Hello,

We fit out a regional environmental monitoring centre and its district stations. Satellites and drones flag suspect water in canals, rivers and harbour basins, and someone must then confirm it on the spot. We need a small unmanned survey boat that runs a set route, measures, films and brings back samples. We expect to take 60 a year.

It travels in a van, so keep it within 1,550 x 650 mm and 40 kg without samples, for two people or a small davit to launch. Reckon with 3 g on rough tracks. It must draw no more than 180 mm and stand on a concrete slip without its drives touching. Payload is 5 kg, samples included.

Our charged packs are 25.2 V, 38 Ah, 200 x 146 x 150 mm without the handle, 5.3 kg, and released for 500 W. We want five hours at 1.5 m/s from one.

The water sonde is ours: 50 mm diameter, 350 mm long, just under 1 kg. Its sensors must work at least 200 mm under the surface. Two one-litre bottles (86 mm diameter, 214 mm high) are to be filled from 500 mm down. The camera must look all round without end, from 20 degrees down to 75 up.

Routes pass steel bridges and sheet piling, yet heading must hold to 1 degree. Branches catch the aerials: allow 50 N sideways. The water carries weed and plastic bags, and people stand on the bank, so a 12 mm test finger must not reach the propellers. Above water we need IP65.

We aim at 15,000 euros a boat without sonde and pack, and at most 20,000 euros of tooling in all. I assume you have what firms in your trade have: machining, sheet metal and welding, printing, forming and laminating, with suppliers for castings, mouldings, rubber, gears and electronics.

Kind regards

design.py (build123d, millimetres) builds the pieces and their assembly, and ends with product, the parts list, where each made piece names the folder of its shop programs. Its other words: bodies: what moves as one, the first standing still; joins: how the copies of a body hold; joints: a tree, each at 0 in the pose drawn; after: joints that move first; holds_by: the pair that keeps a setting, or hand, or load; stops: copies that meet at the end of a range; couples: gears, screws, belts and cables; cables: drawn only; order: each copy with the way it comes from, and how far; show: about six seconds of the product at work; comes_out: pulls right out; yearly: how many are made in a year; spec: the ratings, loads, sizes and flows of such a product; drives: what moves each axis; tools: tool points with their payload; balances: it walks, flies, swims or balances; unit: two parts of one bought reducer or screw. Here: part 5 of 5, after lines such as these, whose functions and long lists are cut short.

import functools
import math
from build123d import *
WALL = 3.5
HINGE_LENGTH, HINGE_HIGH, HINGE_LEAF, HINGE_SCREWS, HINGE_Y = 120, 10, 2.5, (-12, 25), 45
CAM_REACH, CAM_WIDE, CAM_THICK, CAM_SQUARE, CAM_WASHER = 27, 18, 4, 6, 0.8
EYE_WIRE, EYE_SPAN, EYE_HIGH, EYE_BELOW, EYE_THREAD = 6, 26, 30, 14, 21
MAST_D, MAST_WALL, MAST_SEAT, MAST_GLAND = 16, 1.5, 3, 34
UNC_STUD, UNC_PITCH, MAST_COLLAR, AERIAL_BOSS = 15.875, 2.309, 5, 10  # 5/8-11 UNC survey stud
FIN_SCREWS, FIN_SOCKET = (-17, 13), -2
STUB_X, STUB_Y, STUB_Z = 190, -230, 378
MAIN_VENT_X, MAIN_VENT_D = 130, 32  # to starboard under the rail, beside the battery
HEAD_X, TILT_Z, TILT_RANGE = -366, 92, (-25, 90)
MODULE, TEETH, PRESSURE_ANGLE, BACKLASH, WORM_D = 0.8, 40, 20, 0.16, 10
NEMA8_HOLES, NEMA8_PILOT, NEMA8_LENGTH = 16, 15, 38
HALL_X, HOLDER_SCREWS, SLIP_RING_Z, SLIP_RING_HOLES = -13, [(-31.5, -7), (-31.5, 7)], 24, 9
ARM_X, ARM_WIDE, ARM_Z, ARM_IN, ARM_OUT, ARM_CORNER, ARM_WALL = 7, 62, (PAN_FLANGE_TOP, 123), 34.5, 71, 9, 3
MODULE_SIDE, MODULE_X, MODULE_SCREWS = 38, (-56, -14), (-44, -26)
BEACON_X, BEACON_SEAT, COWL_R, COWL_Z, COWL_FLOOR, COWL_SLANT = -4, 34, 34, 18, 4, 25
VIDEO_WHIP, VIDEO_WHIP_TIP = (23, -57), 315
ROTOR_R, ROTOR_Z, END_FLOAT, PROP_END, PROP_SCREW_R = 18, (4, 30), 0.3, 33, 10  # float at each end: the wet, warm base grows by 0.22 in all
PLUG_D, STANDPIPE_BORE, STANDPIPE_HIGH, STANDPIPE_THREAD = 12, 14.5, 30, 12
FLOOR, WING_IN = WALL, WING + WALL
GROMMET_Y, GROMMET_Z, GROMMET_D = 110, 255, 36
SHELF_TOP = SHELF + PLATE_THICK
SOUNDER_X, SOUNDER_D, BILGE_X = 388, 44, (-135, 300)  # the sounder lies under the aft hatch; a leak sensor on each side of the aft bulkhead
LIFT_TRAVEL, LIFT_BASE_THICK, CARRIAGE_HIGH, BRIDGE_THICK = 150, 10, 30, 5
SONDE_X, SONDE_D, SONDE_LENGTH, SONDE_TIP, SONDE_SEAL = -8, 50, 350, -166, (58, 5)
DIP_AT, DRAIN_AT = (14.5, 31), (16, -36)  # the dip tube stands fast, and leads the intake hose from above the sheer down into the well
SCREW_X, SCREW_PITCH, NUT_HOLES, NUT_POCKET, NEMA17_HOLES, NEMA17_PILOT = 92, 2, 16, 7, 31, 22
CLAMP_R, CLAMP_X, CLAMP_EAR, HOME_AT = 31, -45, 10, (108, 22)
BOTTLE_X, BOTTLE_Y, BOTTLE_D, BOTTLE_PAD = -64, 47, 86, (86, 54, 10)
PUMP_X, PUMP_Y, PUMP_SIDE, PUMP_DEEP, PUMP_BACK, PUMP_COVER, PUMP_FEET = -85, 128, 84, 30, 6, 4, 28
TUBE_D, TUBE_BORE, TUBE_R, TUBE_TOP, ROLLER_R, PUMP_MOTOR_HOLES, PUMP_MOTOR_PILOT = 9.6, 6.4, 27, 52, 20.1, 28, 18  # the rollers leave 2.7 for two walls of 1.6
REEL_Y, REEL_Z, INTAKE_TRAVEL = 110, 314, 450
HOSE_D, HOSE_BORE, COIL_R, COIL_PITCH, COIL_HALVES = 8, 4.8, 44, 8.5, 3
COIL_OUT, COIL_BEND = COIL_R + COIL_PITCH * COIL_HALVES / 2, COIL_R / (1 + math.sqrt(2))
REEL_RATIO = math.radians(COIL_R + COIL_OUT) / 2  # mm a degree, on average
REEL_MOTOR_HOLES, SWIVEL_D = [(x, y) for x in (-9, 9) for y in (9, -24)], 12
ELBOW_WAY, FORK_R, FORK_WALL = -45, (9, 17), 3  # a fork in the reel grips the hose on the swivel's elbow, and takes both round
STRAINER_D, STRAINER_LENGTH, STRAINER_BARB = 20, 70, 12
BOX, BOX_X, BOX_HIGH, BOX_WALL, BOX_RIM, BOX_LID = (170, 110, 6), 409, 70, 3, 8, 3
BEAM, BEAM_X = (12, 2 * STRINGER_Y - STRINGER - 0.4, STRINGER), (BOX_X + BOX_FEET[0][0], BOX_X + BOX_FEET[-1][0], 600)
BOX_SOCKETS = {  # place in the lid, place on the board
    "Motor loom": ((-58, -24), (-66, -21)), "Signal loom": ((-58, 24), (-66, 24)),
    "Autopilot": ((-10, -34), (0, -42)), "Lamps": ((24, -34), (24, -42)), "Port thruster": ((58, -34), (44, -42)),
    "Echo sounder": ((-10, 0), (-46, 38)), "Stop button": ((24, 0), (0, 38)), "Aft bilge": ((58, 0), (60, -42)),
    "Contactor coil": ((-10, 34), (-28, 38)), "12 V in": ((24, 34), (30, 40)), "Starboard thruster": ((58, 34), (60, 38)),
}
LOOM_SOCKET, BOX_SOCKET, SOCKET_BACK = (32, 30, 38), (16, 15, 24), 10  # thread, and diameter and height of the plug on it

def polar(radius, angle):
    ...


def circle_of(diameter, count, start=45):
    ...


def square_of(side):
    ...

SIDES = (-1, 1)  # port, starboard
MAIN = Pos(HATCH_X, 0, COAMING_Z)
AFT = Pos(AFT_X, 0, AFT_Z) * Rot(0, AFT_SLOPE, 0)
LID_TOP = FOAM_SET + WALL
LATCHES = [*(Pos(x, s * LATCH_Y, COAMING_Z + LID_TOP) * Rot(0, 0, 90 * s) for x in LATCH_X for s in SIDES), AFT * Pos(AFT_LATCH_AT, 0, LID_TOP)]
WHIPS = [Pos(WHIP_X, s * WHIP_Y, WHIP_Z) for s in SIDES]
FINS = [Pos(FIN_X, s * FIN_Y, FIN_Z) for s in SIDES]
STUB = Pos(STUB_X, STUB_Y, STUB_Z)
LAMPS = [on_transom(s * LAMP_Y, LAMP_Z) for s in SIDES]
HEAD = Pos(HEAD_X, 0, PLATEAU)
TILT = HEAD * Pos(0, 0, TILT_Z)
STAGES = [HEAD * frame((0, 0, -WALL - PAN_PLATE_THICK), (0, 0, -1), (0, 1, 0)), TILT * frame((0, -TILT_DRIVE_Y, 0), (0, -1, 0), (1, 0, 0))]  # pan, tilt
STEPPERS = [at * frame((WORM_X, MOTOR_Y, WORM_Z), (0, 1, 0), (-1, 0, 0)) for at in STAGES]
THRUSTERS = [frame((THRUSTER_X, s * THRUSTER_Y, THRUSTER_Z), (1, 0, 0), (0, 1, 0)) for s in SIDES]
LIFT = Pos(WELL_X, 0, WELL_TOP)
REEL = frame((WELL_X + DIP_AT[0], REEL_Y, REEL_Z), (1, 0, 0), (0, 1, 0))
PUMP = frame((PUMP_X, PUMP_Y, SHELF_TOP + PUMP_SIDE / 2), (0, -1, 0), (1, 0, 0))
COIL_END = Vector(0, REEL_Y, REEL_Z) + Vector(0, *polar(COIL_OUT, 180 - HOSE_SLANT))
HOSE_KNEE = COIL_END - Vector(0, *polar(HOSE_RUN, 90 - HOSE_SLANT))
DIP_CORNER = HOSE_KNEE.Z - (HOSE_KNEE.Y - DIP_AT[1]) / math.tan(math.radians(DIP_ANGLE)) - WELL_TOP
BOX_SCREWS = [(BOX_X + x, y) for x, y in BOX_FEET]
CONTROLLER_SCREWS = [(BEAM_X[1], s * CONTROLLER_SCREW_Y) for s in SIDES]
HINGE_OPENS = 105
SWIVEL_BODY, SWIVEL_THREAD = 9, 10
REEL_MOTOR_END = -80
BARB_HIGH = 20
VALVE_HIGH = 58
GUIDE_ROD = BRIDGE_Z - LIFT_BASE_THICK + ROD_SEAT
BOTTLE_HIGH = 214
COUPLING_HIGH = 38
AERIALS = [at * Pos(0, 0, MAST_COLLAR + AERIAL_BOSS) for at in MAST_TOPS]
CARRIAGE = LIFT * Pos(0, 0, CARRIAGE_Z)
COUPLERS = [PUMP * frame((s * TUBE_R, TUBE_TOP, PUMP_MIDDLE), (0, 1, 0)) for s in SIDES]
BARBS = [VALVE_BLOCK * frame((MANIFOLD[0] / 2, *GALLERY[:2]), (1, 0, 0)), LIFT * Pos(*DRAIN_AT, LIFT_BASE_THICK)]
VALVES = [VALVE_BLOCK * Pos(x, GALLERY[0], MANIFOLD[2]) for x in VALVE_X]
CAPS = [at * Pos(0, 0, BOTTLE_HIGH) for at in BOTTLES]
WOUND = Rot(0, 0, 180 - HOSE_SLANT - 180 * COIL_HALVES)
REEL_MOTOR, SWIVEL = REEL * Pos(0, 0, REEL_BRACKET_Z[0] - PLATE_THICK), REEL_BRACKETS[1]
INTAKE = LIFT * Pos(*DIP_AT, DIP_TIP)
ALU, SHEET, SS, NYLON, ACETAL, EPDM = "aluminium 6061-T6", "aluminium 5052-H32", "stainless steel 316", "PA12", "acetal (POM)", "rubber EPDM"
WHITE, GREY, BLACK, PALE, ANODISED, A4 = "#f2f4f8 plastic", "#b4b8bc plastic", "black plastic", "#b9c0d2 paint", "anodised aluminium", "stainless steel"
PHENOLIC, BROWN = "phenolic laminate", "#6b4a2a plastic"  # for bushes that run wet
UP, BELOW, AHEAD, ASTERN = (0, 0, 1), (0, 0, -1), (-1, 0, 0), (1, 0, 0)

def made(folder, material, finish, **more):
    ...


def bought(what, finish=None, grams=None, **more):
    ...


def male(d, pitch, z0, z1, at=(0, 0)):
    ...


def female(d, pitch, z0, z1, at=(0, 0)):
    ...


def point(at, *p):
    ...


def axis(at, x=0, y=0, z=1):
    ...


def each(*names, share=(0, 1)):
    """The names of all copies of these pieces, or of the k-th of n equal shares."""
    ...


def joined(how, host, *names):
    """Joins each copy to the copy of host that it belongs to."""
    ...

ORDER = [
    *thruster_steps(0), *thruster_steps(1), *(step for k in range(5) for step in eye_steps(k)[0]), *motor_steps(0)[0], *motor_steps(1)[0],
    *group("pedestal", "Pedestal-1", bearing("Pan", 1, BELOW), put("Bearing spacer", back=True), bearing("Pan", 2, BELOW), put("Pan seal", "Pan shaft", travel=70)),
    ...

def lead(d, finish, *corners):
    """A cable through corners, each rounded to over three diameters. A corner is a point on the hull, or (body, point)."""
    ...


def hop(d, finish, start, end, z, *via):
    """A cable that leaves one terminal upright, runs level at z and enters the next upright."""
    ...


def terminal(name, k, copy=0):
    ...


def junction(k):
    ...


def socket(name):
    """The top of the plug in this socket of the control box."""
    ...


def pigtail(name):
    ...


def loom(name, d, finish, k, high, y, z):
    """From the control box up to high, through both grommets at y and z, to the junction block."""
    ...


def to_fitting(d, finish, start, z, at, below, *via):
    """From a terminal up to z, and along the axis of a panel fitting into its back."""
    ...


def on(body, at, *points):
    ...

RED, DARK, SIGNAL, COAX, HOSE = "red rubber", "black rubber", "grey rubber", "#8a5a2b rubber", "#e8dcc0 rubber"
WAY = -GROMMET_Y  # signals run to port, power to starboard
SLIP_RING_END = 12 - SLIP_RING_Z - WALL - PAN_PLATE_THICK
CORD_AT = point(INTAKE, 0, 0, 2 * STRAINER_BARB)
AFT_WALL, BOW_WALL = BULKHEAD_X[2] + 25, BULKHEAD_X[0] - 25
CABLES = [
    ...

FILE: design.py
    hop(4, SIGNAL, terminal("Autopilot", 6), terminal("Data radio", 2), 222),
    hop(4, SIGNAL, terminal("Autopilot", 5), terminal("Router", 3), 216),
    lead(5, SIGNAL, (SOUNDER_X, 0, FLOOR + 60), (SOUNDER_X, 0, 100), (300, 10, 100), (300, 10, 290), (*socket("Echo sounder")[:2], 290), socket("Echo sounder")),
    lead(3, SIGNAL, (BILGE_X[1], 0, FLOOR + 16), (BILGE_X[1], 0, 298), (*socket("Aft bilge")[:2], 298), socket("Aft bilge")),
    *(to_fitting(2, finish, (x + 1.5 * pole, y, z), 278 - 1.5 * pole, at * Pos(2 * pole, 0), 20, (540, way))
      for (x, y, z), at, way in zip((socket("Lamps"), terminal("Contactor", 2)), LAMPS, (-70, 170)) for pole, finish in zip(SIDES, (DARK, RED))),
    *(hop(5, COAX, terminal("Data radio", k), point(at, 0, 0, -16), 286 + 26 * k) for k, at in enumerate(WHIPS)),
    *(hop(3, COAX, terminal("Router", k), point(at, FIN_SOCKET, 0, 0), 312 + 13 * k, *via) for k, (at, via) in enumerate(zip(FINS, ([], [(512, -70), (512, 120)])))),
    hop(5, COAX, terminal("Autopilot", 7), point(AERIALS[1], MAST_GLAND, 0, -18), 320),
    hop(5, COAX, terminal("Autopilot", 0), point(AERIALS[0], MAST_GLAND, 0, -18), GROMMET_Z + 7, (AFT_WALL - 5, WAY + 3), (-30, WAY + 3), (-90, -151), (-340, -151), (-400, WAY), (BOW_WALL, WAY)),
    lead(3, COAX, terminal("Autopilot", 1), *((x, y, GROMMET_Z + 7) for x, y in (terminal("Autopilot", 1)[:2], (300, -190), (AFT_WALL - 10, WAY - 5), (STUB_X, WAY - 5))), (STUB_X, WAY - 5, 320), (STUB_X, STUB_Y, 320), point(STUB, 0, 0, -10)),
    *(pigtail(name) for name in BOX_SOCKETS),
    loom("Motor loom", 10, DARK, 0, 316, WAY + 6, GROMMET_Z - 4),
    loom("Signal loom", 8, SIGNAL, 1, 332, WAY - 5, GROMMET_Z - 6),
    hop(4, "blue rubber", terminal("Router", 4), junction(13), GROMMET_Z + 2, (AFT_WALL + 15, WAY - 16), (AFT_WALL - 14, WAY - 9), (-25, WAY - 9)),
    *(lead(3, SIGNAL, junction(k), (*junction(k)[:2], 222), point(at, 0, -16, 222 - at.position.Z)) for k, at in zip((3, 2, 0), VALVES)),
    lead(5, DARK, junction(14), (*junction(14)[:2], 278), (-10, -190, 278), (-10, 212, 278), (PUMP_X, 212, 278), point(PUMP, 0, 17, PUMP_Y - 212)),
    hop(4, DARK, junction(10), point(REEL_MOTOR, 0, REEL_MOTOR_END, -12.5), 218, (-300, -120), (-300, 60)),

    lead(4, DARK, junction(1), (*junction(1)[:2], 246), (-180, -70, 246), (-143, -64, 246), (-143, -64, 160), point(LIFT, SCREW_X, -21, 160 - LIFT.position.Z)),
    lead(3, SIGNAL, junction(4), (*junction(4)[:2], 268), (-112, -75, 268), (-112, 22, 268), (-112, 22, 385), point(LIFT, HOME_AT[0] + 3, HOME_AT[1], 385 - LIFT.position.Z)),
    lead(3, SIGNAL, junction(9), (*junction(9)[:2], 240), (-118, -140, 240), (-121, -66, 240), (-121, -66, 60), (BILGE_X[0], 0, 60), (BILGE_X[0], 0, FLOOR + 16)),
    lead(5, DARK, junction(5), (*junction(5)[:2], 290), (-243, -130, 290), (-243, -75, 290), *on("carriage", LIFT, (SONDE_X, -75, 211), (SONDE_X, 0, 211), (SONDE_X, 0, SONDE_TIP + SONDE_LENGTH + 8))),
    hop(5, DARK, junction(11), point(STAGES[0], 0, 0, SLIP_RING_Z + 20), 300, (-290, -130)),
    hop(3, DARK, junction(6), point(STEPPERS[0], 0, 10, -22), 310, (-300, -110)),
    lead(2, SIGNAL, junction(7), (*junction(7)[:2], 320), (-300, -100, 320), point(STAGES[0], HALL_X, 40, 60), point(STAGES[0], HALL_X, 40, 4), point(STAGES[0], HALL_X, 5, 4)),
    *(lead(1.5, finish, *on("pan", HEAD, (*start, SLIP_RING_END), (*start, z), (-4, y, z), (-4, y, 56), (11, y, 56)))  # a twisted pair for each phase
      for finish, start, y, z in ((DARK, (1, -2.2), -55, 38), (RED, (2.4, 0), -57, 40))),
    lead(1.5, SIGNAL, *on("pan", HEAD, (-2, -1, SLIP_RING_END), (-2, -1, 42), (-3, -52, 42), (HALL_X, -52, 60), (HALL_X, -52, TILT_Z - 5))),
    lead(2.5, DARK, *on("pan", HEAD, (0, 1.7, SLIP_RING_END), (0, 1.7, 40), (-2, ARM_OUT, 40), (-2, ARM_OUT, TILT_Z)), *on("tilt", TILT, (0, 0, 0), (MODULE_X[1], 0, 0))),
    lead(1.5, RED, *on("tilt", TILT, (MODULE_X[1], 0, 12), (BEACON_X, 0, 12), (BEACON_X, 0, BEACON_SEAT - 8))),
    lead(1.2, COAX, *on("pan", HEAD, (*VIDEO_WHIP, 116), (-10, VIDEO_WHIP[1], 116), (-10, -69, 110), (0, -69, TILT_Z)), *on("tilt", TILT, (0, -8, 0), (MODULE_X[1], -8, 0))),
    # Hoses: reel to strainer, swivel to pump, pump to manifold round the bottles, a valve to each bottle, and the flush valve back to the well
    lead(HOSE_D, HOSE, *((REEL.position.X, at.Y, at.Z) for at in (COIL_END, HOSE_KNEE)), point(LIFT, *DIP_AT, DIP_CORNER), CORD_AT, *on("intake", INTAKE, (0, 0, STRAINER_BARB))),
    lead(TUBE_D, HOSE, point(SWIVEL, 0, 0, SWIVEL_THREAD + 15), point(COUPLERS[0])[:2] + [REEL_Z], point(COUPLERS[0], 0, 0, BARB_HIGH)),
    lead(TUBE_D, HOSE, point(COUPLERS[1], 0, 0, BARB_HIGH), *((x, y, 316) for x, y in (point(COUPLERS[1])[:2], (8, point(COUPLERS[1])[1]), (8, point(BARBS[0])[1]), point(BARBS[0], 0, 0, 57)[:2])),
         point(BARBS[0], 0, 0, 57), point(BARBS[0], 0, 0, BARB_HIGH)),
    *(hop(TUBE_D, HOSE, point(VALVES[k], 0, 0, VALVE_HIGH), point(at, 0, 0, COUPLING_HIGH), 302 + 14 * k, *via) for k, (at, via) in enumerate(zip(CAPS, ([], [(-100, -70)])))),
    hop(TUBE_D, HOSE, point(VALVES[2], 0, 0, VALVE_HIGH), point(BARBS[1], 0, 0, BARB_HIGH), 290),
]

BODIES = {
    "hull": ["Hull-1"],
    **{f"{side.lower()} propeller": [f"{side} propeller-1", *each("Thruster rotor", "Thrust collar", "Collar screw", "Propeller screw", share=(k, 2))] for k, side in enumerate(("Port", "Starboard"))},
    "pan": ["Worm wheel-1", "Wheel screw-1", "Magnet-1", "Home switch-2", "Aerial nut-2", *each("Motor bracket", "Bracket dowel", "Worm outer ring", "Bracket screw", "Stepper case", "Stepper screw", share=(1, 2)),
            *each("Pan shaft", "Pan inner ring", "Slip ring rotor", "Yoke", "Yoke screw", "Bracket insert", "Cover insert", "Tilt seal", "Tilt outer ring", "Arm gasket", "Arm cover", "Arm window", "Cover washer", "Cover screw", "Video whip")],
    "tilt": ["Worm wheel-2", "Wheel screw-2", "Magnet-2", *each("Barrel", "Trunnion", "Tilt inner ring", "Trunnion insert", "Trunnion screw", "Stop collar", "Stop screw", "Camera module", "Camera carrier", "Module washer", "Module screw",
                                                              "Glass gasket", "Glass", "Hood", "Hood insert", "Hood screw", "Beacon insert", "Beacon cowl", "Beacon")],
    **{f"{name} worm": each("Stepper shaft", "Worm", "Worm screw", "Worm inner ring", share=(k, 2)) for k, name in enumerate(("pan", "tilt"))},
    "pump rotor": each("Pump motor shaft", "Pump rotor", "Pump roller", "Roller pin", "Rotor screw"),
    "carriage": ["Magnet-3", *each("Carriage", "Guide bush", "Lead nut", "Lead nut screw", "Clamp insert", "Clamp screw", "Sonde")],
    "hose reel": each("Reel motor shaft", "Reel", "Reel insert", "Reel screw", "Intake hose", "Swivel elbow"),
    "intake": ["Strainer-1"],
    "lead screw": each("Lift motor rotor", "Lead screw"),
    "main hatch": ["Main hatch-1", *each("Main rib", "End rib"), *each("Latch housing")[:4], *each("Latch nut")[:4]],
    "aft hatch": ["Aft hatch-1", "Moving leaf-1", "Latch housing-5", "Latch nut-5", *each("Aft rib"), *each("Hinge screw", "Hinge nut", share=(1, 2))],
    **{f"latch {k + 1}": each("Latch spindle", "Latch cam", "Cam washer", "Cam screw", share=(k, 5)) for k in range(5)},
}

JOINS = [
    # Shells and structure are bonded with methacrylate adhesive; rubber and foam with contact adhesive
    *joined("glue", "Hull-1", "Deck", "Rub rail", "Bow bulkhead", "Splash bulkhead", "Aft bulkhead", "Stringer", "Cross beam", "Bearer", "Buoyancy block", "Well foot", "Thwart",
            "Echo sounder", "Bilge switch", "Drain socket", "Bottle pad", "Thruster backing", "Standpipe"),
    *joined("glue", "Deck-1", "Main gasket", "Aft gasket"), *joined("glue", "Main hatch", "Main rib", "End rib"), *joined("glue", "Aft hatch", "Aft rib"),
    *joined("glue", "Well tube", "Well foot", "Thwart", "Well collar"), *joined("glue", "Well collar", "Well dowel"), *joined("glue", "Bow bulkhead", "Inspection port"),
    ["Battery chock-1", "Splash bulkhead-1", "glue"], ["Battery chock-2", "Aft bulkhead-1", "glue"], *joined("glue", "Yoke", "Arm gasket"), *joined("glue", "Control box", "Box gasket"),
    ["Bow mast-1", "Mast foot-1", "glue"], ["Stern mast-1", "Mast foot-2", "glue"], ["Mast head-1", "Bow mast-1", "glue"], ["Mast head-2", "Stern mast-1", "glue"],
    *joined("glue", "Fin", "Cellular aerial"), *joined("glue", "Stator base", "Thruster stator", "Thruster bush"),
    *joined("glue", "Carriage", "Guide bush"), *joined("glue", "Lift base", "Dip tube"), *joined("glue", "Pylon", "Thruster plug"), *joined("glue", "Arm cover", "Arm window"), *joined("glue", "Pan shaft", "Slip ring rotor"),
    *([f"Magnet-{k + 1}", host, "glue"] for k, host in enumerate(("Worm wheel-1", "Worm wheel-2", "Carriage-1"))),
    *([f"Home switch-{k + 1}", host, "glue"] for k, host in enumerate(("Pan plate-1", "Yoke-1", "Lift bridge-1"))),
    # What is screwed through the skin is bedded in polyurethane sealant, which fills the screw holes too
    *joined("glue", "Deck-1", "Mast foot", "Mast ring", "Fin", "Fixed leaf", "Pedestal"), *joined("glue", "Aft hatch", "Moving leaf"),
    *([copy, "Deck-1" if k < 8 else "Hull-1", "glue"] for k, copy in enumerate(each("Eye plate"))),
    *joined("glue", "Pan shaft", "Yoke"), *joined("glue", "Yoke", "Tilt seal"), *joined("glue", "Barrel", "Trunnion", "Beacon cowl", "Camera carrier"),
    # Retaining compound, which lets go when warmed
    *joined("glue", "Yoke", "Tilt outer ring"), *joined("glue", "Trunnion", "Tilt inner ring"), *joined("glue", "Pan shaft", "Pan inner ring"),
    *joined("glue", "Motor bracket", "Worm outer ring"), *joined("glue", "Worm", "Worm inner ring"), *joined("glue", "Pump rotor", "Roller pin"),
    # Threadlocker on the threads that turn. Every other screw in metal gets it too
    *joined("glue", "Lift motor rotor", "Lead screw"), *joined("glue", "Thruster rotor", "Propeller screw"), *joined("glue", "Thrust collar", "Collar screw"), *joined("glue", "Worm", "Worm screw"),
    *joined("glue", "Worm wheel", "Wheel screw"), *joined("glue", "Stop collar", "Stop screw"), *joined("glue", "Pump rotor", "Rotor screw"), *joined("glue", "Latch spindle", "Cam screw"),
    *joined("glue", "Reel insert", "Reel screw"),
    # Knurled inserts are melted in, not pressed cold
    *(join for host, *names in (
        ("Stringer", "Stringer insert"), ("Stringer-2", "Fuse insert"), ("Bearer", "Bearer insert"), ("Fin", "Fin insert"), ("Nozzle", "Nozzle insert", "Tail insert"), ("Control box", "Box insert"),
        ("Yoke", "Bracket insert", "Cover insert"), ("Barrel", "Trunnion insert", "Hood insert", "Beacon insert"), ("Carriage", "Clamp insert"), ("Reel", "Reel insert"),
    ) for join in joined("press", host, *names)),
    *([copy, f"Cross beam-{BEAM_X.index(x) + 1}", "press"] for copy, (x, _) in zip(each("Beam insert"), BOX_SCREWS + CONTROLLER_SCREWS)),
    *([copy, ("Pan plate-1", "Yoke-1")[k // 2], "press"] for k, copy in enumerate(each("Bracket dowel"))), *joined("press", "Thruster backing", "Closed nut"),
    *joined("press", "Intake hose", "Swivel elbow"), *joined("glue", "Dip tube", "Hose bush"),
    *joined("press", "Pedestal", "Pan outer ring", "Pan seal"), *joined("press", "Lift base", "Sonde seal"), *joined("press", "Pump tube", "Hose coupler"),
    *([copy, f"{name} bulkhead-1", "snap"] for copy, name in zip(each("Grommet"), ("Bow", "Splash", "Aft", "Aft"))),
    *joined("tie", "Battery", "Battery strap"), *joined("tie", "Battery tray", "Battery strap"),  # a cam buckle draws each strap tight
    *joined("rests", "Bottle pad", "Bottle"), ["Carriage-1", "Sonde-1", "clamp"],
]


def hinge(name, on, moves, at, way=None, **more):
    return {"name": name, "type": "hinge", "on": on, "moves": moves, "at": point(at), "axis": way or axis(at), **more}


REEL_TURN = INTAKE_TRAVEL / REEL_RATIO
OPEN_LATCHES = {f"latch {k + 1}": 90 for k in range(4)}

product = {
    "name": "Unmanned water-quality survey boat",
    "yearly": 60,
    "pieces": {
        # Shells and hatches
        "Hull": made("hull", "ASA", "#14682c plastic"),
        "Deck": made("deck", "ASA", WHITE),
        "Rub rail": bought("EPDM rub rail profile 32 x 20, cut to length and joined", "black rubber", material="rubber EPDM"),
        "Main gasket": bought("hollow D profile 10 x 7.5 of soft EPDM sponge, ASTM D1056 2A1, cut to length and joined", "light grey foam", material="foam"),
        "Main hatch": made("main_hatch", "ASA", WHITE),
        "Main rib": made("main_rib", "ABS", GREY),
        "End rib": made("end_rib", "ABS", GREY),
        "Aft gasket": bought("hollow D profile 10 x 7.5 of soft EPDM sponge, ASTM D1056 2A1, cut to length and joined", "dark grey foam", material="foam"),
        "Aft hatch": made("aft_hatch", "ASA", "#4fa468 plastic"),
        "Aft rib": made("aft_rib", "ABS", GREY),
        "Fixed leaf": bought("offset torque hinge 120 with stop, 1 N m", BLACK, 18, material="PA6-GF30"),
        "Moving leaf": bought("offset torque hinge 120 with stop, 1 N m", BLACK, 14, material="PA6-GF30"),
        "Hinge screw": bought("ISO7380 M4x12", A4),
        "Hinge nut": bought("ISO10511 M4", A4),
        "Latch housing": bought("sealed quarter-turn latch M16 with stops, for a 6 hexagon key", A4, 14, material=SS, threads=[male(16, 1, 0, 0.2 - LID_TOP - WALL)]),
        "Latch spindle": bought("sealed quarter-turn latch M16 with stops, for a 6 hexagon key", "dark grey paint", 8, material=SS, threads=[female(4, 0.7, 0.2 - LID_TOP - WALL - CAM_THICK, -4)]),
        "Latch nut": bought("lock nut M16 x 1", "nickel", material="brass", threads=[female(16, 1, 0, 3.5)]),
        "Latch cam": made("latch_cam", SS, A4),
        "Cam washer": bought("ISO7089 M4", A4),
        "Cam screw": bought("ISO7380 M4x10", A4),
        # Inner structure
        "Bow bulkhead": made("bow_bulkhead", "ABS", GREY),
        "Splash bulkhead": made("splash_bulkhead", "ABS", GREY),
        "Aft bulkhead": made("aft_bulkhead", "ABS", GREY),
        "Grommet": bought("cable grommet 36 x 26, filled with removable sealing gel after wiring", "black rubber", material="rubber EPDM"),
        "Inspection port": bought("inspection port 100 with screw lid and O-ring", WHITE, 90, material="ABS"),
        "Stringer": made("stringer", "ABS", GREY),
        "Stringer insert": bought("INSERT M4x6"),
        "Cross beam": made("cross_beam", "ABS", GREY),
        "Beam insert": bought("INSERT M4x6"),
        "Bearer": made("bearer", "ABS", GREY),
        "Bearer insert": bought("INSERT M4x6"),
        "Buoyancy block": made("buoyancy_block", "foam", "#d8c98a foam"),
        "Battery tray": made("battery_tray", SHEET, ANODISED),
        "Tray screw": bought("ISO4762 M4x8", A4),
        "Battery": bought("lithium-ion battery pack 7S 25.2 V 38 Ah, IP67, with BMS protection, thermistor, XT90 socket and carrying handle", "#23406e plastic", 5300),
        "Battery chock": made("battery_chock", "foam", "#d8c98a foam"),
        "Battery strap": bought("webbing strap 25 with cam buckle", "black fabric", 35, material="fabric"),
        "Echo sounder": bought("single-beam echo sounder 200 kHz, 0.3 to 100 m, 12 V, RS-485, flush mount", BLACK, 280),
        "Bilge switch": bought("electronic bilge water sensor 12 V, high-side output", BLACK, 20),
        # Deck and transom fittings
        "Eye": made("eye", SS, A4, threads=[male(6, 1, -EYE_BELOW, EYE_THREAD - EYE_BELOW, (s * EYE_SPAN / 2, 0)) for s in SIDES]),
        "Eye plate": made("eye_plate", SS, A4),
        "Eye nut": bought("ISO4035 M6", A4),
        "Eye lock nut": bought("ISO7040 M6", A4),
        "Mast foot": made("mast_foot", ALU, ANODISED),
        "Mast ring": made("mast_ring", SHEET, ANODISED),
        "Mast screw": bought("ISO7380 M4x12", A4),
        "Bow mast": made("bow_mast", ALU, ANODISED),
        "Stern mast": made("stern_mast", ALU, ANODISED),
        "Mast head": made("mast_head", ALU, ANODISED, threads=[male(UNC_STUD, UNC_PITCH, 9, 19)]),
        "Satellite aerial": bought("GNSS survey antenna 90, 5/8-11 UNC, TNC", WHITE, 150, threads=[female(UNC_STUD, UNC_PITCH, -AERIAL_BOSS, 7)]),
        "Coax gland": bought("GLAND M12", GREY),
        "Gland nut": bought("lock nut M12 x 1.5", "nickel", material="brass", threads=[female(12, 1.5, 0, 4)]),
        "Whip socket": bought("N bulkhead socket with O-ring", "nickel", 35, material="brass", threads=[male(16, 1, 0, -10), male(16, 1, 4, 14)]),
        "Socket nut": bought("lock nut M16 x 1", "nickel", material="brass", threads=[female(16, 1, 0, 3.5)]),
        "Whip": bought("glass-fibre whip antenna 560, N plug", "#77736e plastic", 140, threads=[female(16, 1, 4, 16)]),
        "Fin": made("fin", NYLON, "#3c4048 paint"),
        "Fin insert": bought("INSERT M4x6"),
        "Fin screw": bought("ISO7380 M4x10", A4),
        "Cellular aerial": bought("LTE stub antenna 10 x 44 with lead", BLACK, 8),
        "Handset aerial": bought("2.4 GHz stub antenna on a bulkhead mount", "#4a5560 plastic", 8, threads=[male(6, 1, 0, -10)]),
        "Aerial nut": bought("ISO4035 M6", A4),
        "Power button": bought("latching power switch 22, IP67, 36 V 10 A", A4, 40, threads=[male(22, 1, 0, -14)]),
        "Stop button": bought("latching emergency stop switch 22, IP67, 2 NC contacts, 10 A", "#8c2a26 plastic", 45, threads=[male(22, 1, 0, -14)]),
        "Button nut": bought("lock nut M22 x 1", "nickel", material="brass", threads=[female(22, 1, 0, 4)]),
        "Red lamp": bought("red LED panel lamp 12 V 0.2 W, IP67", "red plastic", 10, threads=[male(12, 1.5, 0, -12)]),
        "Green lamp": bought("green LED panel lamp 12 V 0.2 W, IP67", "green plastic", 10, threads=[male(12, 1.5, 0, -12)]),
        "Vent": bought("membrane vent M12", BLACK, 4, threads=[male(12, 1.5, 0, -10)]),
        "Transom nut": bought("lock nut M12 x 1.5", "nickel", material="brass", threads=[female(12, 1.5, 0, 4)]),
        "Bow vent nut": bought("lock nut M12 x 1.5", "nickel", material="brass", threads=[female(12, 1.5, 0, 4)]),
        "Main vent": bought("membrane vent M32, IP68, 16 litres a minute at 12 mbar", BLACK, 20, threads=[male(MAIN_VENT_D, 1.5, 0, -12)]),
        "Main vent nut": bought("lock nut M32 x 1.5", BLACK, material="PA6", threads=[female(32, 1.5, 0, 5)]),
        "Drain socket": bought("flush drain socket M16, bonded in", BLACK, material="ABS", threads=[female(16, 1.5, -1, 7)]),
        "Drain plug": bought("flush drain plug M16 with O-ring, for a 6 hexagon key", A4, 16, material=SS, threads=[male(16, 1.5, -1, 7)]),
        # Thrusters
        "Nozzle": made("nozzle", NYLON, BLACK),
        "Nozzle insert": bought("INSERT M4x6"),
        "Stator base": made("stator_base", NYLON, BLACK),
        "Thruster bush": made("thruster_bush", PHENOLIC, BROWN),
        "Thruster stator": bought("flooded brushless thruster motor 24 V 350 W, 12 slots 14 poles, coated", "#2f6f4f paint", 60),
        "Thruster rotor": bought("flooded brushless thruster motor 24 V 350 W, 12 slots 14 poles, coated", A4, 70, threads=[female(3, 0.5, ROTOR_Z[1], ROTOR_Z[1] - 4, (s * PROP_SCREW_R, 0)) for s in SIDES]),
        "Thrust collar": made("thrust_collar", SS, A4),
        "Collar screw": bought("ISO4026 M3x3", A4),
        "Port propeller": made("port_propeller", NYLON, "#2a5f9e plastic"),
        "Starboard propeller": made("starboard_propeller", NYLON, "#2a5f9e plastic"),
        "Propeller screw": bought("ISO7380 M3x6", A4),
        "Nose cone": made("nose_cone", NYLON, BLACK),
        "Nose screw": bought("TAPPING 2.9x9.5", A4),
        "Foot screw": bought("TAPPING 2.9x9.5", A4),
        "Weed guard": made("weed_guard", SS, A4),
        "Guard screw": bought("TAPPING 2.9x9.5", A4),
        "Tail cone": made("tail_cone", NYLON, BLACK),
        "Tail insert": bought("INSERT M3x6"),
        "Tail screw": bought("ISO7380 M3x8", A4),
        "Pylon": made("pylon", NYLON, BLACK),
        "Pylon screw": bought("ISO4762 M4x12", A4),
        "Thruster plug": bought("wet-mate plug 12, 3 poles 30 A, keyed, moulded on the motor's lead", BLACK, 14),
        "Skeg": made("skeg", SHEET, "black paint"),
        "Thruster backing": made("thruster_backing", SHEET, ANODISED),
        "Closed nut": bought("closed-end self-clinching nut M5, watertight", A4, material=SS, threads=[female(5, 0.8, -1.4, 9.5)]),
        "Thruster bolt": bought("ISO7380 M5x25", A4),
        "Standpipe": made("standpipe", ALU, ANODISED, threads=[female(16, 1.5, STANDPIPE_HIGH, STANDPIPE_HIGH - STANDPIPE_THREAD)]),
        "Thruster socket": bought("wet-mate bulkhead socket M16 with O-ring and lead, 3 poles 30 A, watertight when open", BLACK, 22, threads=[male(16, 1.5, 0, -10)]),
        # Camera head: pan
        "Pedestal": made("pedestal", ALU, "#5c6677 paint"),
        "Pedestal screw": bought("ISO7380 M6x14", A4),
        "Pan plate": made("pan_plate", SHEET, ANODISED),
        "Pan outer ring": bought("sealed stainless ball bearing 6801-2RS, 12 x 21 x 5", A4),
        "Pan inner ring": bought("sealed stainless ball bearing 6801-2RS, 12 x 21 x 5", A4),
        "Bearing spacer": made("bearing_spacer", ALU, "aluminium"),
        "Pan seal": bought("shaft lip seal 15 x 24 x 5", "black rubber", 3, material="rubber NBR"),
        "Pan shaft": made("pan_shaft", SS, A4),
        "Slip ring holder": made("slip_ring_holder", NYLON, BLACK),
        "Holder screw": bought("ISO4762 M3x8", A4),
        "Slip ring case": bought("capsule slip ring 12.5, 18 ways, 2 A", BLACK, 12),
        "Slip ring rotor": bought("capsule slip ring 12.5, 18 ways, 2 A", BLACK, 4),
        "Slip ring screw": bought("TAPPING 2.2x6.5", A4),
        # Camera head: the two worm stages
        "Worm wheel": made("worm_wheel", "phosphor bronze", "bronze"),
        "Wheel screw": bought("ISO4026 M3x3", A4),
        "Magnet": bought("MAGNET 3x2"),
        "Home switch": bought("potted Hall switch 5 V, 4 mT, open collector", BLACK, 2),
        "Motor bracket": made("motor_bracket", ALU, "aluminium"),
        "Bracket dowel": bought("ISO2338 3x6", A4),
        "Bracket screw": bought("ISO4762 M3x6", A4),
        "Worm outer ring": bought("sealed stainless ball bearing 686-2RS, 6 x 13 x 5", A4),
        "Worm inner ring": bought("sealed stainless ball bearing 686-2RS, 6 x 13 x 5", A4),
        "Stepper case": bought("stepper motor NEMA 8 x 38, 0.6 A, 0.04 N m", "blackened steel", 75, threads=[female(2, 0.4, 0, -4, p) for p in square_of(NEMA8_HOLES)]),
        "Stepper shaft": bought("stepper motor NEMA 8 x 38, 0.6 A, 0.04 N m", A4, 5),
        "Stepper screw": bought("ISO4762 M2x5", A4),
        "Worm": made("worm", "stainless steel 303", A4),
        "Worm screw": bought("ISO4026 M3x4", A4),
        # Camera head: yoke and camera
        "Yoke": made("yoke", NYLON, PALE),
        "Yoke screw": bought("ISO4762 M3x10", A4),
        "Bracket insert": bought("INSERT M3x6"),
        "Cover insert": bought("INSERT M3x6"),
        "Tilt seal": bought("shaft lip seal 12 x 18 x 3", "black rubber", 1, material="rubber NBR"),
        "Tilt outer ring": bought("sealed stainless ball bearing 6801-2RS, 12 x 21 x 5", A4),
        "Tilt inner ring": bought("sealed stainless ball bearing 6801-2RS, 12 x 21 x 5", A4),
        "Arm gasket": made("arm_gasket", "foam", "black foam"),
        "Arm cover": made("arm_cover", NYLON, PALE),
        "Arm window": made("arm_window", "acrylic", "#10162c plastic"),
        "Cover washer": bought("NYLON M3"),
        "Cover screw": bought("ISO7380 M3x10", A4),
        "Video whip": bought("5.8 GHz whip antenna 195 on a right-angle bulkhead mount", "#9a9490 plastic", 12, threads=[male(6, 1, 0, -8)]),
        "Barrel": made("barrel", NYLON, "#50565e paint"),
        "Trunnion": made("trunnion", SS, A4),
        "Trunnion insert": bought("INSERT M3x4"),
        "Trunnion screw": bought("ISO4026 M3x6", A4),
        "Stop collar": made("stop_collar", ALU, "aluminium"),
        "Stop screw": bought("ISO4762 M3x8", A4),
        "Camera module": bought("IP zoom block camera 2 MP with video radio, 12 V 4 W", BLACK, 110, threads=[female(3, 0.5, -MODULE_SIDE / 2, 6 - MODULE_SIDE / 2, (x, 0)) for x in MODULE_SCREWS]),
        "Camera carrier": made("camera_carrier", SHEET, "black paint"),
        "Module washer": bought("NYLON M3"),
        "Module screw": bought("ISO4762 M3x10", A4),
        "Glass gasket": made("glass_gasket", EPDM, "black rubber"),
        "Glass": bought("toughened glass disc 65 x 3", "clear", 25, material="glass"),
        "Hood": made("hood", ALU, "black paint"),
        "Hood insert": bought("INSERT M3x4"),
        "Hood screw": bought("ISO4762 M3x16", A4),
        "Beacon insert": bought("INSERT M8x8"),
        "Beacon cowl": made("beacon_cowl", NYLON, PALE),
        "Beacon": bought("signal beacon 12 V 2 W with smoked dome, IP67, screw-in stud", "#1c202c plastic", 55, threads=[male(8, 1.25, 0, -COWL_FLOOR - 8)]),
        # Probe well and lift
        "Well tube": made("well_tube", "ABS", GREY),
        "Well foot": made("well_foot", "ABS", GREY),
        "Thwart": made("thwart", "ABS", GREY),
        "Well collar": made("well_collar", "ABS", GREY),
        "Well dowel": bought("ISO2338 5x40", A4),
        "Well ring": bought("ORING 94x3", "black rubber", material="rubber NBR"),
        "Lift base": made("lift_base", ALU, ANODISED),
        "Well screw": bought("ISO4762 M5x25", A4),
        "Sonde seal": bought("wiper lip seal 50 x 58 x 5", "black rubber", 6, material="rubber NBR"),
        "Lift motor case": bought("linear-actuator stepper motor NEMA 17 with thrust bearings for 500 N and holding brake 12 V, 1.2 A, 0.4 N m", "blackened steel", 470, threads=[female(3, 0.5, 0, -6, p) for p in square_of(NEMA17_HOLES)]),
        "Lift motor rotor": bought("linear-actuator stepper motor NEMA 17 with thrust bearings for 500 N and holding brake 12 V, 1.2 A, 0.4 N m", A4, 24, threads=[female(6, 1, 0, -16)]),
        "Lift motor screw": bought("ISO4762 M3x10", A4),
        "Lead screw": bought("lead screw Tr8x2 x 195 with flange nut", A4, 65, material=SS, threads=[male(6, 1, 0, -12)]),
        "Lead nut": bought("lead screw Tr8x2 x 195 with flange nut", "brass", 12, material="brass"),
        "Lead nut screw": bought("TAPPING 2.9x9.5", A4),
        "Guide rod": bought("ground stainless shaft 10 h6 x 184, both ends tapped M5", A4, material=SS, threads=[female(5, 0.8, 0, 15), female(5, 0.8, GUIDE_ROD, GUIDE_ROD - 15)]),
        "Rod screw": bought("ISO4762 M5x16", A4),
        "Lift bridge": made("lift_bridge", SHEET, ANODISED),
        "Carriage": made("carriage", NYLON, BLACK),
        "Guide bush": made("guide_bush", PHENOLIC, BROWN),
        "Clamp insert": bought("INSERT M4x6"),
        "Clamp screw": bought("ISO4762 M4x20", A4),
        "Sonde": bought("multiparameter water sonde 50 x 350, 12 V, RS-485: temperature, pH, oxygen, conductivity, turbidity", "#2c5a8c plastic", 950),
        "Dip tube": made("dip_tube", SS, A4),
        "Hose bush": bought("bell-mouthed nylon end bush for tube 12 x 1", BLACK, material="PA6"),
        "Strainer": bought("weighted foot strainer 20 x 70 with barb 4.8", A4, 110, material=SS),
        # Sampler
        "Sampler plate": made("sampler_plate", SHEET, ANODISED),
        "Sampler plate screw": bought("ISO4762 M4x8", A4),
        "Reel bracket": made("reel_bracket", SHEET, ANODISED),
        "Reel foot screw": bought("ISO7380 M3x6", A4),
        "Reel motor case": bought("DC worm gear motor with encoder, self-locking, 290:1, 12 V 0.5 A, 1.3 A stalled, 20 rpm", "zinc steel", 170, threads=[female(3, 0.5, 0, -7, p) for p in REEL_MOTOR_HOLES]),
        "Reel motor shaft": bought("DC worm gear motor with encoder, self-locking, 290:1, 12 V 0.5 A, 1.3 A stalled, 20 rpm", A4, 10),
        "Reel motor screw": bought("ISO7380 M3x8", A4),
        "Reel": made("reel", NYLON, BLACK),
        "Reel insert": bought("INSERT M3x4"),
        "Reel screw": bought("ISO4026 M3x6", A4),
        "Swivel case": bought("rotary hose swivel M12, elbow barb 4.8 to barb 6.4", A4, 22, material=SS, threads=[male(SWIVEL_D, 1.5, 0, SWIVEL_THREAD)]),
        "Swivel elbow": bought("rotary hose swivel M12, elbow barb 4.8 to barb 6.4", A4, 12, material=SS),
        "Swivel nut": bought("lock nut M12 x 1.5", "nickel", material="brass", threads=[female(12, 1.5, 0, 4)]),
        "Intake hose": bought("silicone hose 4.8 x 8, 820 long", "#e8dcc0 rubber", material="silicone"),
        "Pump housing": made("pump_housing", ACETAL, WHITE),
        "Pump foot screw": bought("ISO7380 M4x12", A4),
        "Pump motor case": bought("DC gear motor 36 with encoder, 19:1, 12 V 2 A, 4.8 A peak, 250 rpm", "zinc steel", 315, threads=[female(3, 0.5, 0, -6, p) for p in circle_of(PUMP_MOTOR_HOLES, 4)]),
        "Pump motor shaft": bought("DC gear motor 36 with encoder, 19:1, 12 V 2 A, 4.8 A peak, 250 rpm", A4, 20),
        "Pump motor screw": bought("ISO7380 M3x8", A4),
        "Pump rotor": made("pump_rotor", ALU, "aluminium"),
        "Pump roller": made("pump_roller", ACETAL, BLACK),
        "Roller pin": bought("ISO2338 5x20", A4),
        "Rotor screw": bought("ISO4026 M4x5", A4),
        "Pump tube": bought("silicone pump tube 6.4 x 9.6", "#e8dcc0 rubber", material="silicone", tube=TUBE_D),
        "Hose coupler": bought("barbed hose coupler 6.4", WHITE, 2, material="PP"),
        "Pump cover": made("pump_cover", "acrylic", "clear"),
        "Pump cover screw": bought("ISO7380 M4x12", A4),
        "Manifold": made("manifold", ACETAL, WHITE),
        "Manifold screw": bought("ISO4762 M3x30", A4),
        "Hose barb": bought("hose barb M8 to 6.4 with sealing ring", WHITE, 3, material="PP", threads=[male(8, 1.25, 0, -7)]),
        "Valve": bought("solenoid valve 2/2, normally closed, tight to 3 bar, 12 V 3 W, M8 to barb", BLACK, 70, threads=[male(8, 1.25, 0, -7)]),
        "Flush valve": bought("solenoid valve 2/2, normally closed, with relief at 0.3 bar, 12 V 3 W, M8 to barb", BLACK, 70, threads=[male(8, 1.25, 0, -7)]),
        "Bottle pad": made("bottle_pad", "foam", "dark grey foam"),
        "Bottle": bought("sample bottle 1 litre, neck 48", "#e6e6dc plastic", material="HDPE", threads=[male(48, 4, BOTTLE_HIGH, BOTTLE_HIGH - 14)]),
        "Bottle cap": bought("filling cap 48 with float vent and valved quick coupling to barb 6.4", "#2a5f9e plastic", material="PP", threads=[female(48, 4, 0, -13)]),
        "Quick coupling": bought("filling cap 48 with float vent and valved quick coupling to barb 6.4", WHITE, material="PP"),
        "Junction block": bought("sealed junction block with 15 keyed M12 sockets, 4 A and one 8 A, and two M27 loom sockets of 26 poles, 8 A", "#d9822b plastic", 330),
        "Junction screw": bought("ISO7380 M3x6", A4),
        # Electrics
        "Power plate": made("power_plate", SHEET, ANODISED),
        "Radio plate": made("radio_plate", SHEET, ANODISED),
        "Controller plate": made("controller_plate", SHEET, ANODISED),
        "Controller plate screw": bought("ISO7380 M4x8", A4),
        "Autopilot": bought("autopilot with IMU, compass, two-antenna RTK GNSS and handset receiver, gyro drift at most 0.5 degrees in 60 s, 12 V 4 W", "#30343a paint", 190),
        "Data radio": bought("data radio 900 MHz, two antennas, 12 V 3 W", "#3a6ea5 paint", 110),
        "Router": bought("LTE router with Ethernet switch, 12 V 5 W", ANODISED, 180),
        "Converter": bought("DC-DC converter 18-36 V to 12 V 10 A 120 W, fused input and outputs", ANODISED, 260),
        "Fuse": bought("fuse 60 A 58 V in a sealed, bolted holder", BLACK, 70),
        "Fuse insert": bought("INSERT M3x6"),
        "Fuse screw": bought("ISO7380 M3x8", A4),
        "Power module": bought("power module 60 V 100 A: reads the battery's voltage, current and spent charge for the autopilot", BLACK, 45),
        "Branch fuse": bought("blade fuse 10 A 58 V in a covered holder", BLACK, 20),
        "Contactor": bought("contactor 100 A, coil 12 V 3 W", BLACK, 200),
        "Terminal block": bought("terminal block 100 A, four studs on a covered bus bar", BLACK, 80),
        "Thruster controller": bought("reversing brushless motor controller ESC 35 V 30 A, sensorless", BLACK, 110),
        "Unit screw": bought("ISO7380 M3x6", A4),
        "Control box": made("control_box", NYLON, GREY),
        "Box screw": bought("ISO4762 M4x16", A4),
        "Box insert": bought("INSERT M3x4"),
        "Control board": made("control_board", "FR4", "green plastic"),
        "Board screw": bought("ISO4762 M3x6", A4),
        "Box gasket": made("box_gasket", "foam", "black foam"),
        "Box lid": made("box_lid", SHEET, ANODISED),
        "Lid screw": bought("ISO4762 M3x8", A4),
        "Loom socket": bought("sealed rear-mount M27 panel socket, 26 poles 8 A, keyed, with pigtail and plug", BLACK, 55, threads=[male(LOOM_SOCKET[0], 1.5, -BOX_LID, 7)]),
        "Loom socket nut": bought("lock nut M32 x 1.5", BLACK, material="PA6", threads=[female(32, 1.5, 0, 5)]),
        "Box socket": bought("sealed rear-mount M12 panel socket, up to 5 poles, keyed, 4 A or T-coded 12 A, with pigtail and plug", BLACK, 14, threads=[male(BOX_SOCKET[0], 1.5, -BOX_LID, 7)]),
        "Box socket nut": bought("lock nut M16 x 1.5", BLACK, material="PA6", threads=[female(16, 1.5, 0, 3.5)]),
    },
    "bodies": BODIES,
    "joins": JOINS,
    "joints": [
        *(hinge(name, "hull", name, at) for name, at in zip(("port propeller", "starboard propeller"), THRUSTERS)),
        hinge("camera pan", "hull", "pan", HEAD),
        hinge("camera tilt", "pan", "tilt", TILT, [0, 1, 0], range=list(TILT_RANGE)),
        hinge("pan worm", "hull", "pan worm", STEPPERS[0]),
        hinge("tilt worm", "pan", "tilt worm", STEPPERS[1], range=[TEETH * angle for angle in TILT_RANGE]),
        hinge("sample pump", "hull", "pump rotor", PUMP),
        {"name": "probe lift", "type": "slide", "on": "hull", "moves": "carriage", "at": point(CARRIAGE, SCREW_X, 0, 0), "axis": list(BELOW), "range": [0, LIFT_TRAVEL]},
        hinge("lead screw", "hull", "lead screw", LIFT * Pos(SCREW_X, 0)),
        hinge("hose reel", "hull", "hose reel", REEL, range=[0, REEL_TURN]),
        {"name": "intake", "type": "cord", "on": "hull", "moves": "intake", "at": CORD_AT, "axis": list(BELOW), "range": [0, INTAKE_TRAVEL]},
        {"name": "main hatch", "type": "slide", "on": "hull", "moves": "main hatch", "at": point(MAIN), "axis": list(UP), "range": [0, 60], "comes_out": True, "after": OPEN_LATCHES, "holds_by": "hand"},
        hinge("aft hatch", "hull", "aft hatch", AFT * Pos(0, 0, HINGE_HIGH), [0, -1, 0], range=[0, HINGE_OPENS], after={"latch 5": 90}, holds_by=["Moving leaf-1", "Fixed leaf-1"]),
        *(hinge(f"latch {k + 1}", "aft hatch" if k == 4 else "main hatch", f"latch {k + 1}", at, axis(at, z=turn_way), range=[0, 90], holds_by=[f"Latch spindle-{k + 1}", f"Latch housing-{k + 1}"])
          for k, (at, turn_way) in enumerate(zip(LATCHES, (-1, 1, 1, -1, 1)))),
    ],
    "stops": [
        {"joint": "probe lift", "at": 0, "between": ["Carriage-1", "Lift bridge-1"]},
        {"joint": "probe lift", "at": LIFT_TRAVEL, "between": ["Carriage-1", "Lift base-1"]},
        {"joint": "aft hatch", "at": HINGE_OPENS, "between": ["Moving leaf-1", "Fixed leaf-1"]},
    ],
    "couples": [
        {"follows": "camera pan", "drive": "pan worm", "ratio": 1 / TEETH, "between": ["Worm wheel-1", "Worm-1"]},
        {"follows": "camera tilt", "drive": "tilt worm", "ratio": 1 / TEETH, "between": ["Worm wheel-2", "Worm-2"]},
        {"follows": "lead screw", "drive": "probe lift", "ratio": 360 / SCREW_PITCH, "between": ["Lead screw-1", "Lead nut-1"], "unit": True},
        {"follows": "intake", "drive": "hose reel", "ratio": REEL_RATIO, "drum": "Reel-1"},
    ],
    "drives": [  # the worms lock themselves and pass a third of the torque: 0.4 N m at each wheel, against 0.25 of the camera's weight and seals
        *({"joint": name, "by": [f"Thruster stator-{k + 1}", f"Thruster rotor-{k + 1}"], "rated": 0.5, "peak": 0.8, "speed": 20400} for k, name in enumerate(("port propeller", "starboard propeller"))),
        {"joint": "pan worm", "by": ["Stepper case-1", "Stepper shaft-1"], "rated": 0.03, "peak": 0.04, "speed": 60 * TEETH},
        {"joint": "tilt worm", "by": ["Stepper case-2", "Stepper shaft-2"], "rated": 0.03, "peak": 0.04, "speed": 40 * TEETH},
        {"joint": "sample pump", "by": ["Pump motor case-1", "Pump motor shaft-1"], "rated": 0.5, "peak": 1.2, "speed": 1500},
        {"joint": "probe lift", "by": ["Lift motor case-1", "Lift motor rotor-1"], "rated": 200, "peak": 350, "speed": 15, "brake": True},
        {"joint": "hose reel", "by": ["Reel motor case-1", "Reel motor shaft-1"], "rated": 0.8, "peak": 2, "speed": 120},
    ],
    "tools": [{"on": "Sampler plate-1", "at": [BOTTLE_X, 0, SHELF_TOP], "payload_kg": 5}, {"on": "Sonde-1", "at": point(LIFT, SONDE_X, 0, SONDE_TIP), "payload_kg": 0.5}],
    "balances": True,  # it floats: at 33 to 38 kg it draws 152 to 162, trims by half a degree at most and rights itself from 30 degrees of heel
    "cables": CABLES,
    "order": ORDER,
    "show": [
        {"move": {"port propeller": 1080, "starboard propeller": -1080, "pan worm": 70 * TEETH, "tilt worm": 20 * TEETH}, "seconds": 1.2, "steady": True},
        {"move": {"port propeller": 360, "starboard propeller": -2160, "pan worm": -110 * TEETH, "tilt worm": -15 * TEETH}, "seconds": 1.2, "steady": True},
        {"move": {"probe lift": LIFT_TRAVEL, "hose reel": REEL_TURN, "pan worm": 0, "tilt worm": 50 * TEETH}, "seconds": 1.5},
        {"move": {"sample pump": 1440, "tilt worm": 0}, "seconds": 1, "steady": True},
        {"move": {"probe lift": 0, "hose reel": 0}, "seconds": 1.3},
        {"move": {"port propeller": 1080, "starboard propeller": -2880}, "seconds": 0.8, "steady": True},
    ],
    "spec": {"grams": 29000,
             "size": [1400, 586, None], "volts": 25.2, "watts": 500, "ip": 65,
             "flows": [  # the sample's way, between its hoses
                 {"of": "water", "bar": 1, "bore": 4, "in": start, "out": end} for start, end in (
                     (point(REEL * WOUND, *polar(COIL_BEND - 3, ELBOW_WAY), 0), point(SWIVEL, 0, 0, SWIVEL_THREAD + 13)),
                     [point(at, 0, 0, BARB_HIGH - 2) for at in COUPLERS],
                     (point(BARBS[0], 0, 0, BARB_HIGH - 2), point(VALVES[2], 0, 0, 5)))]},
}
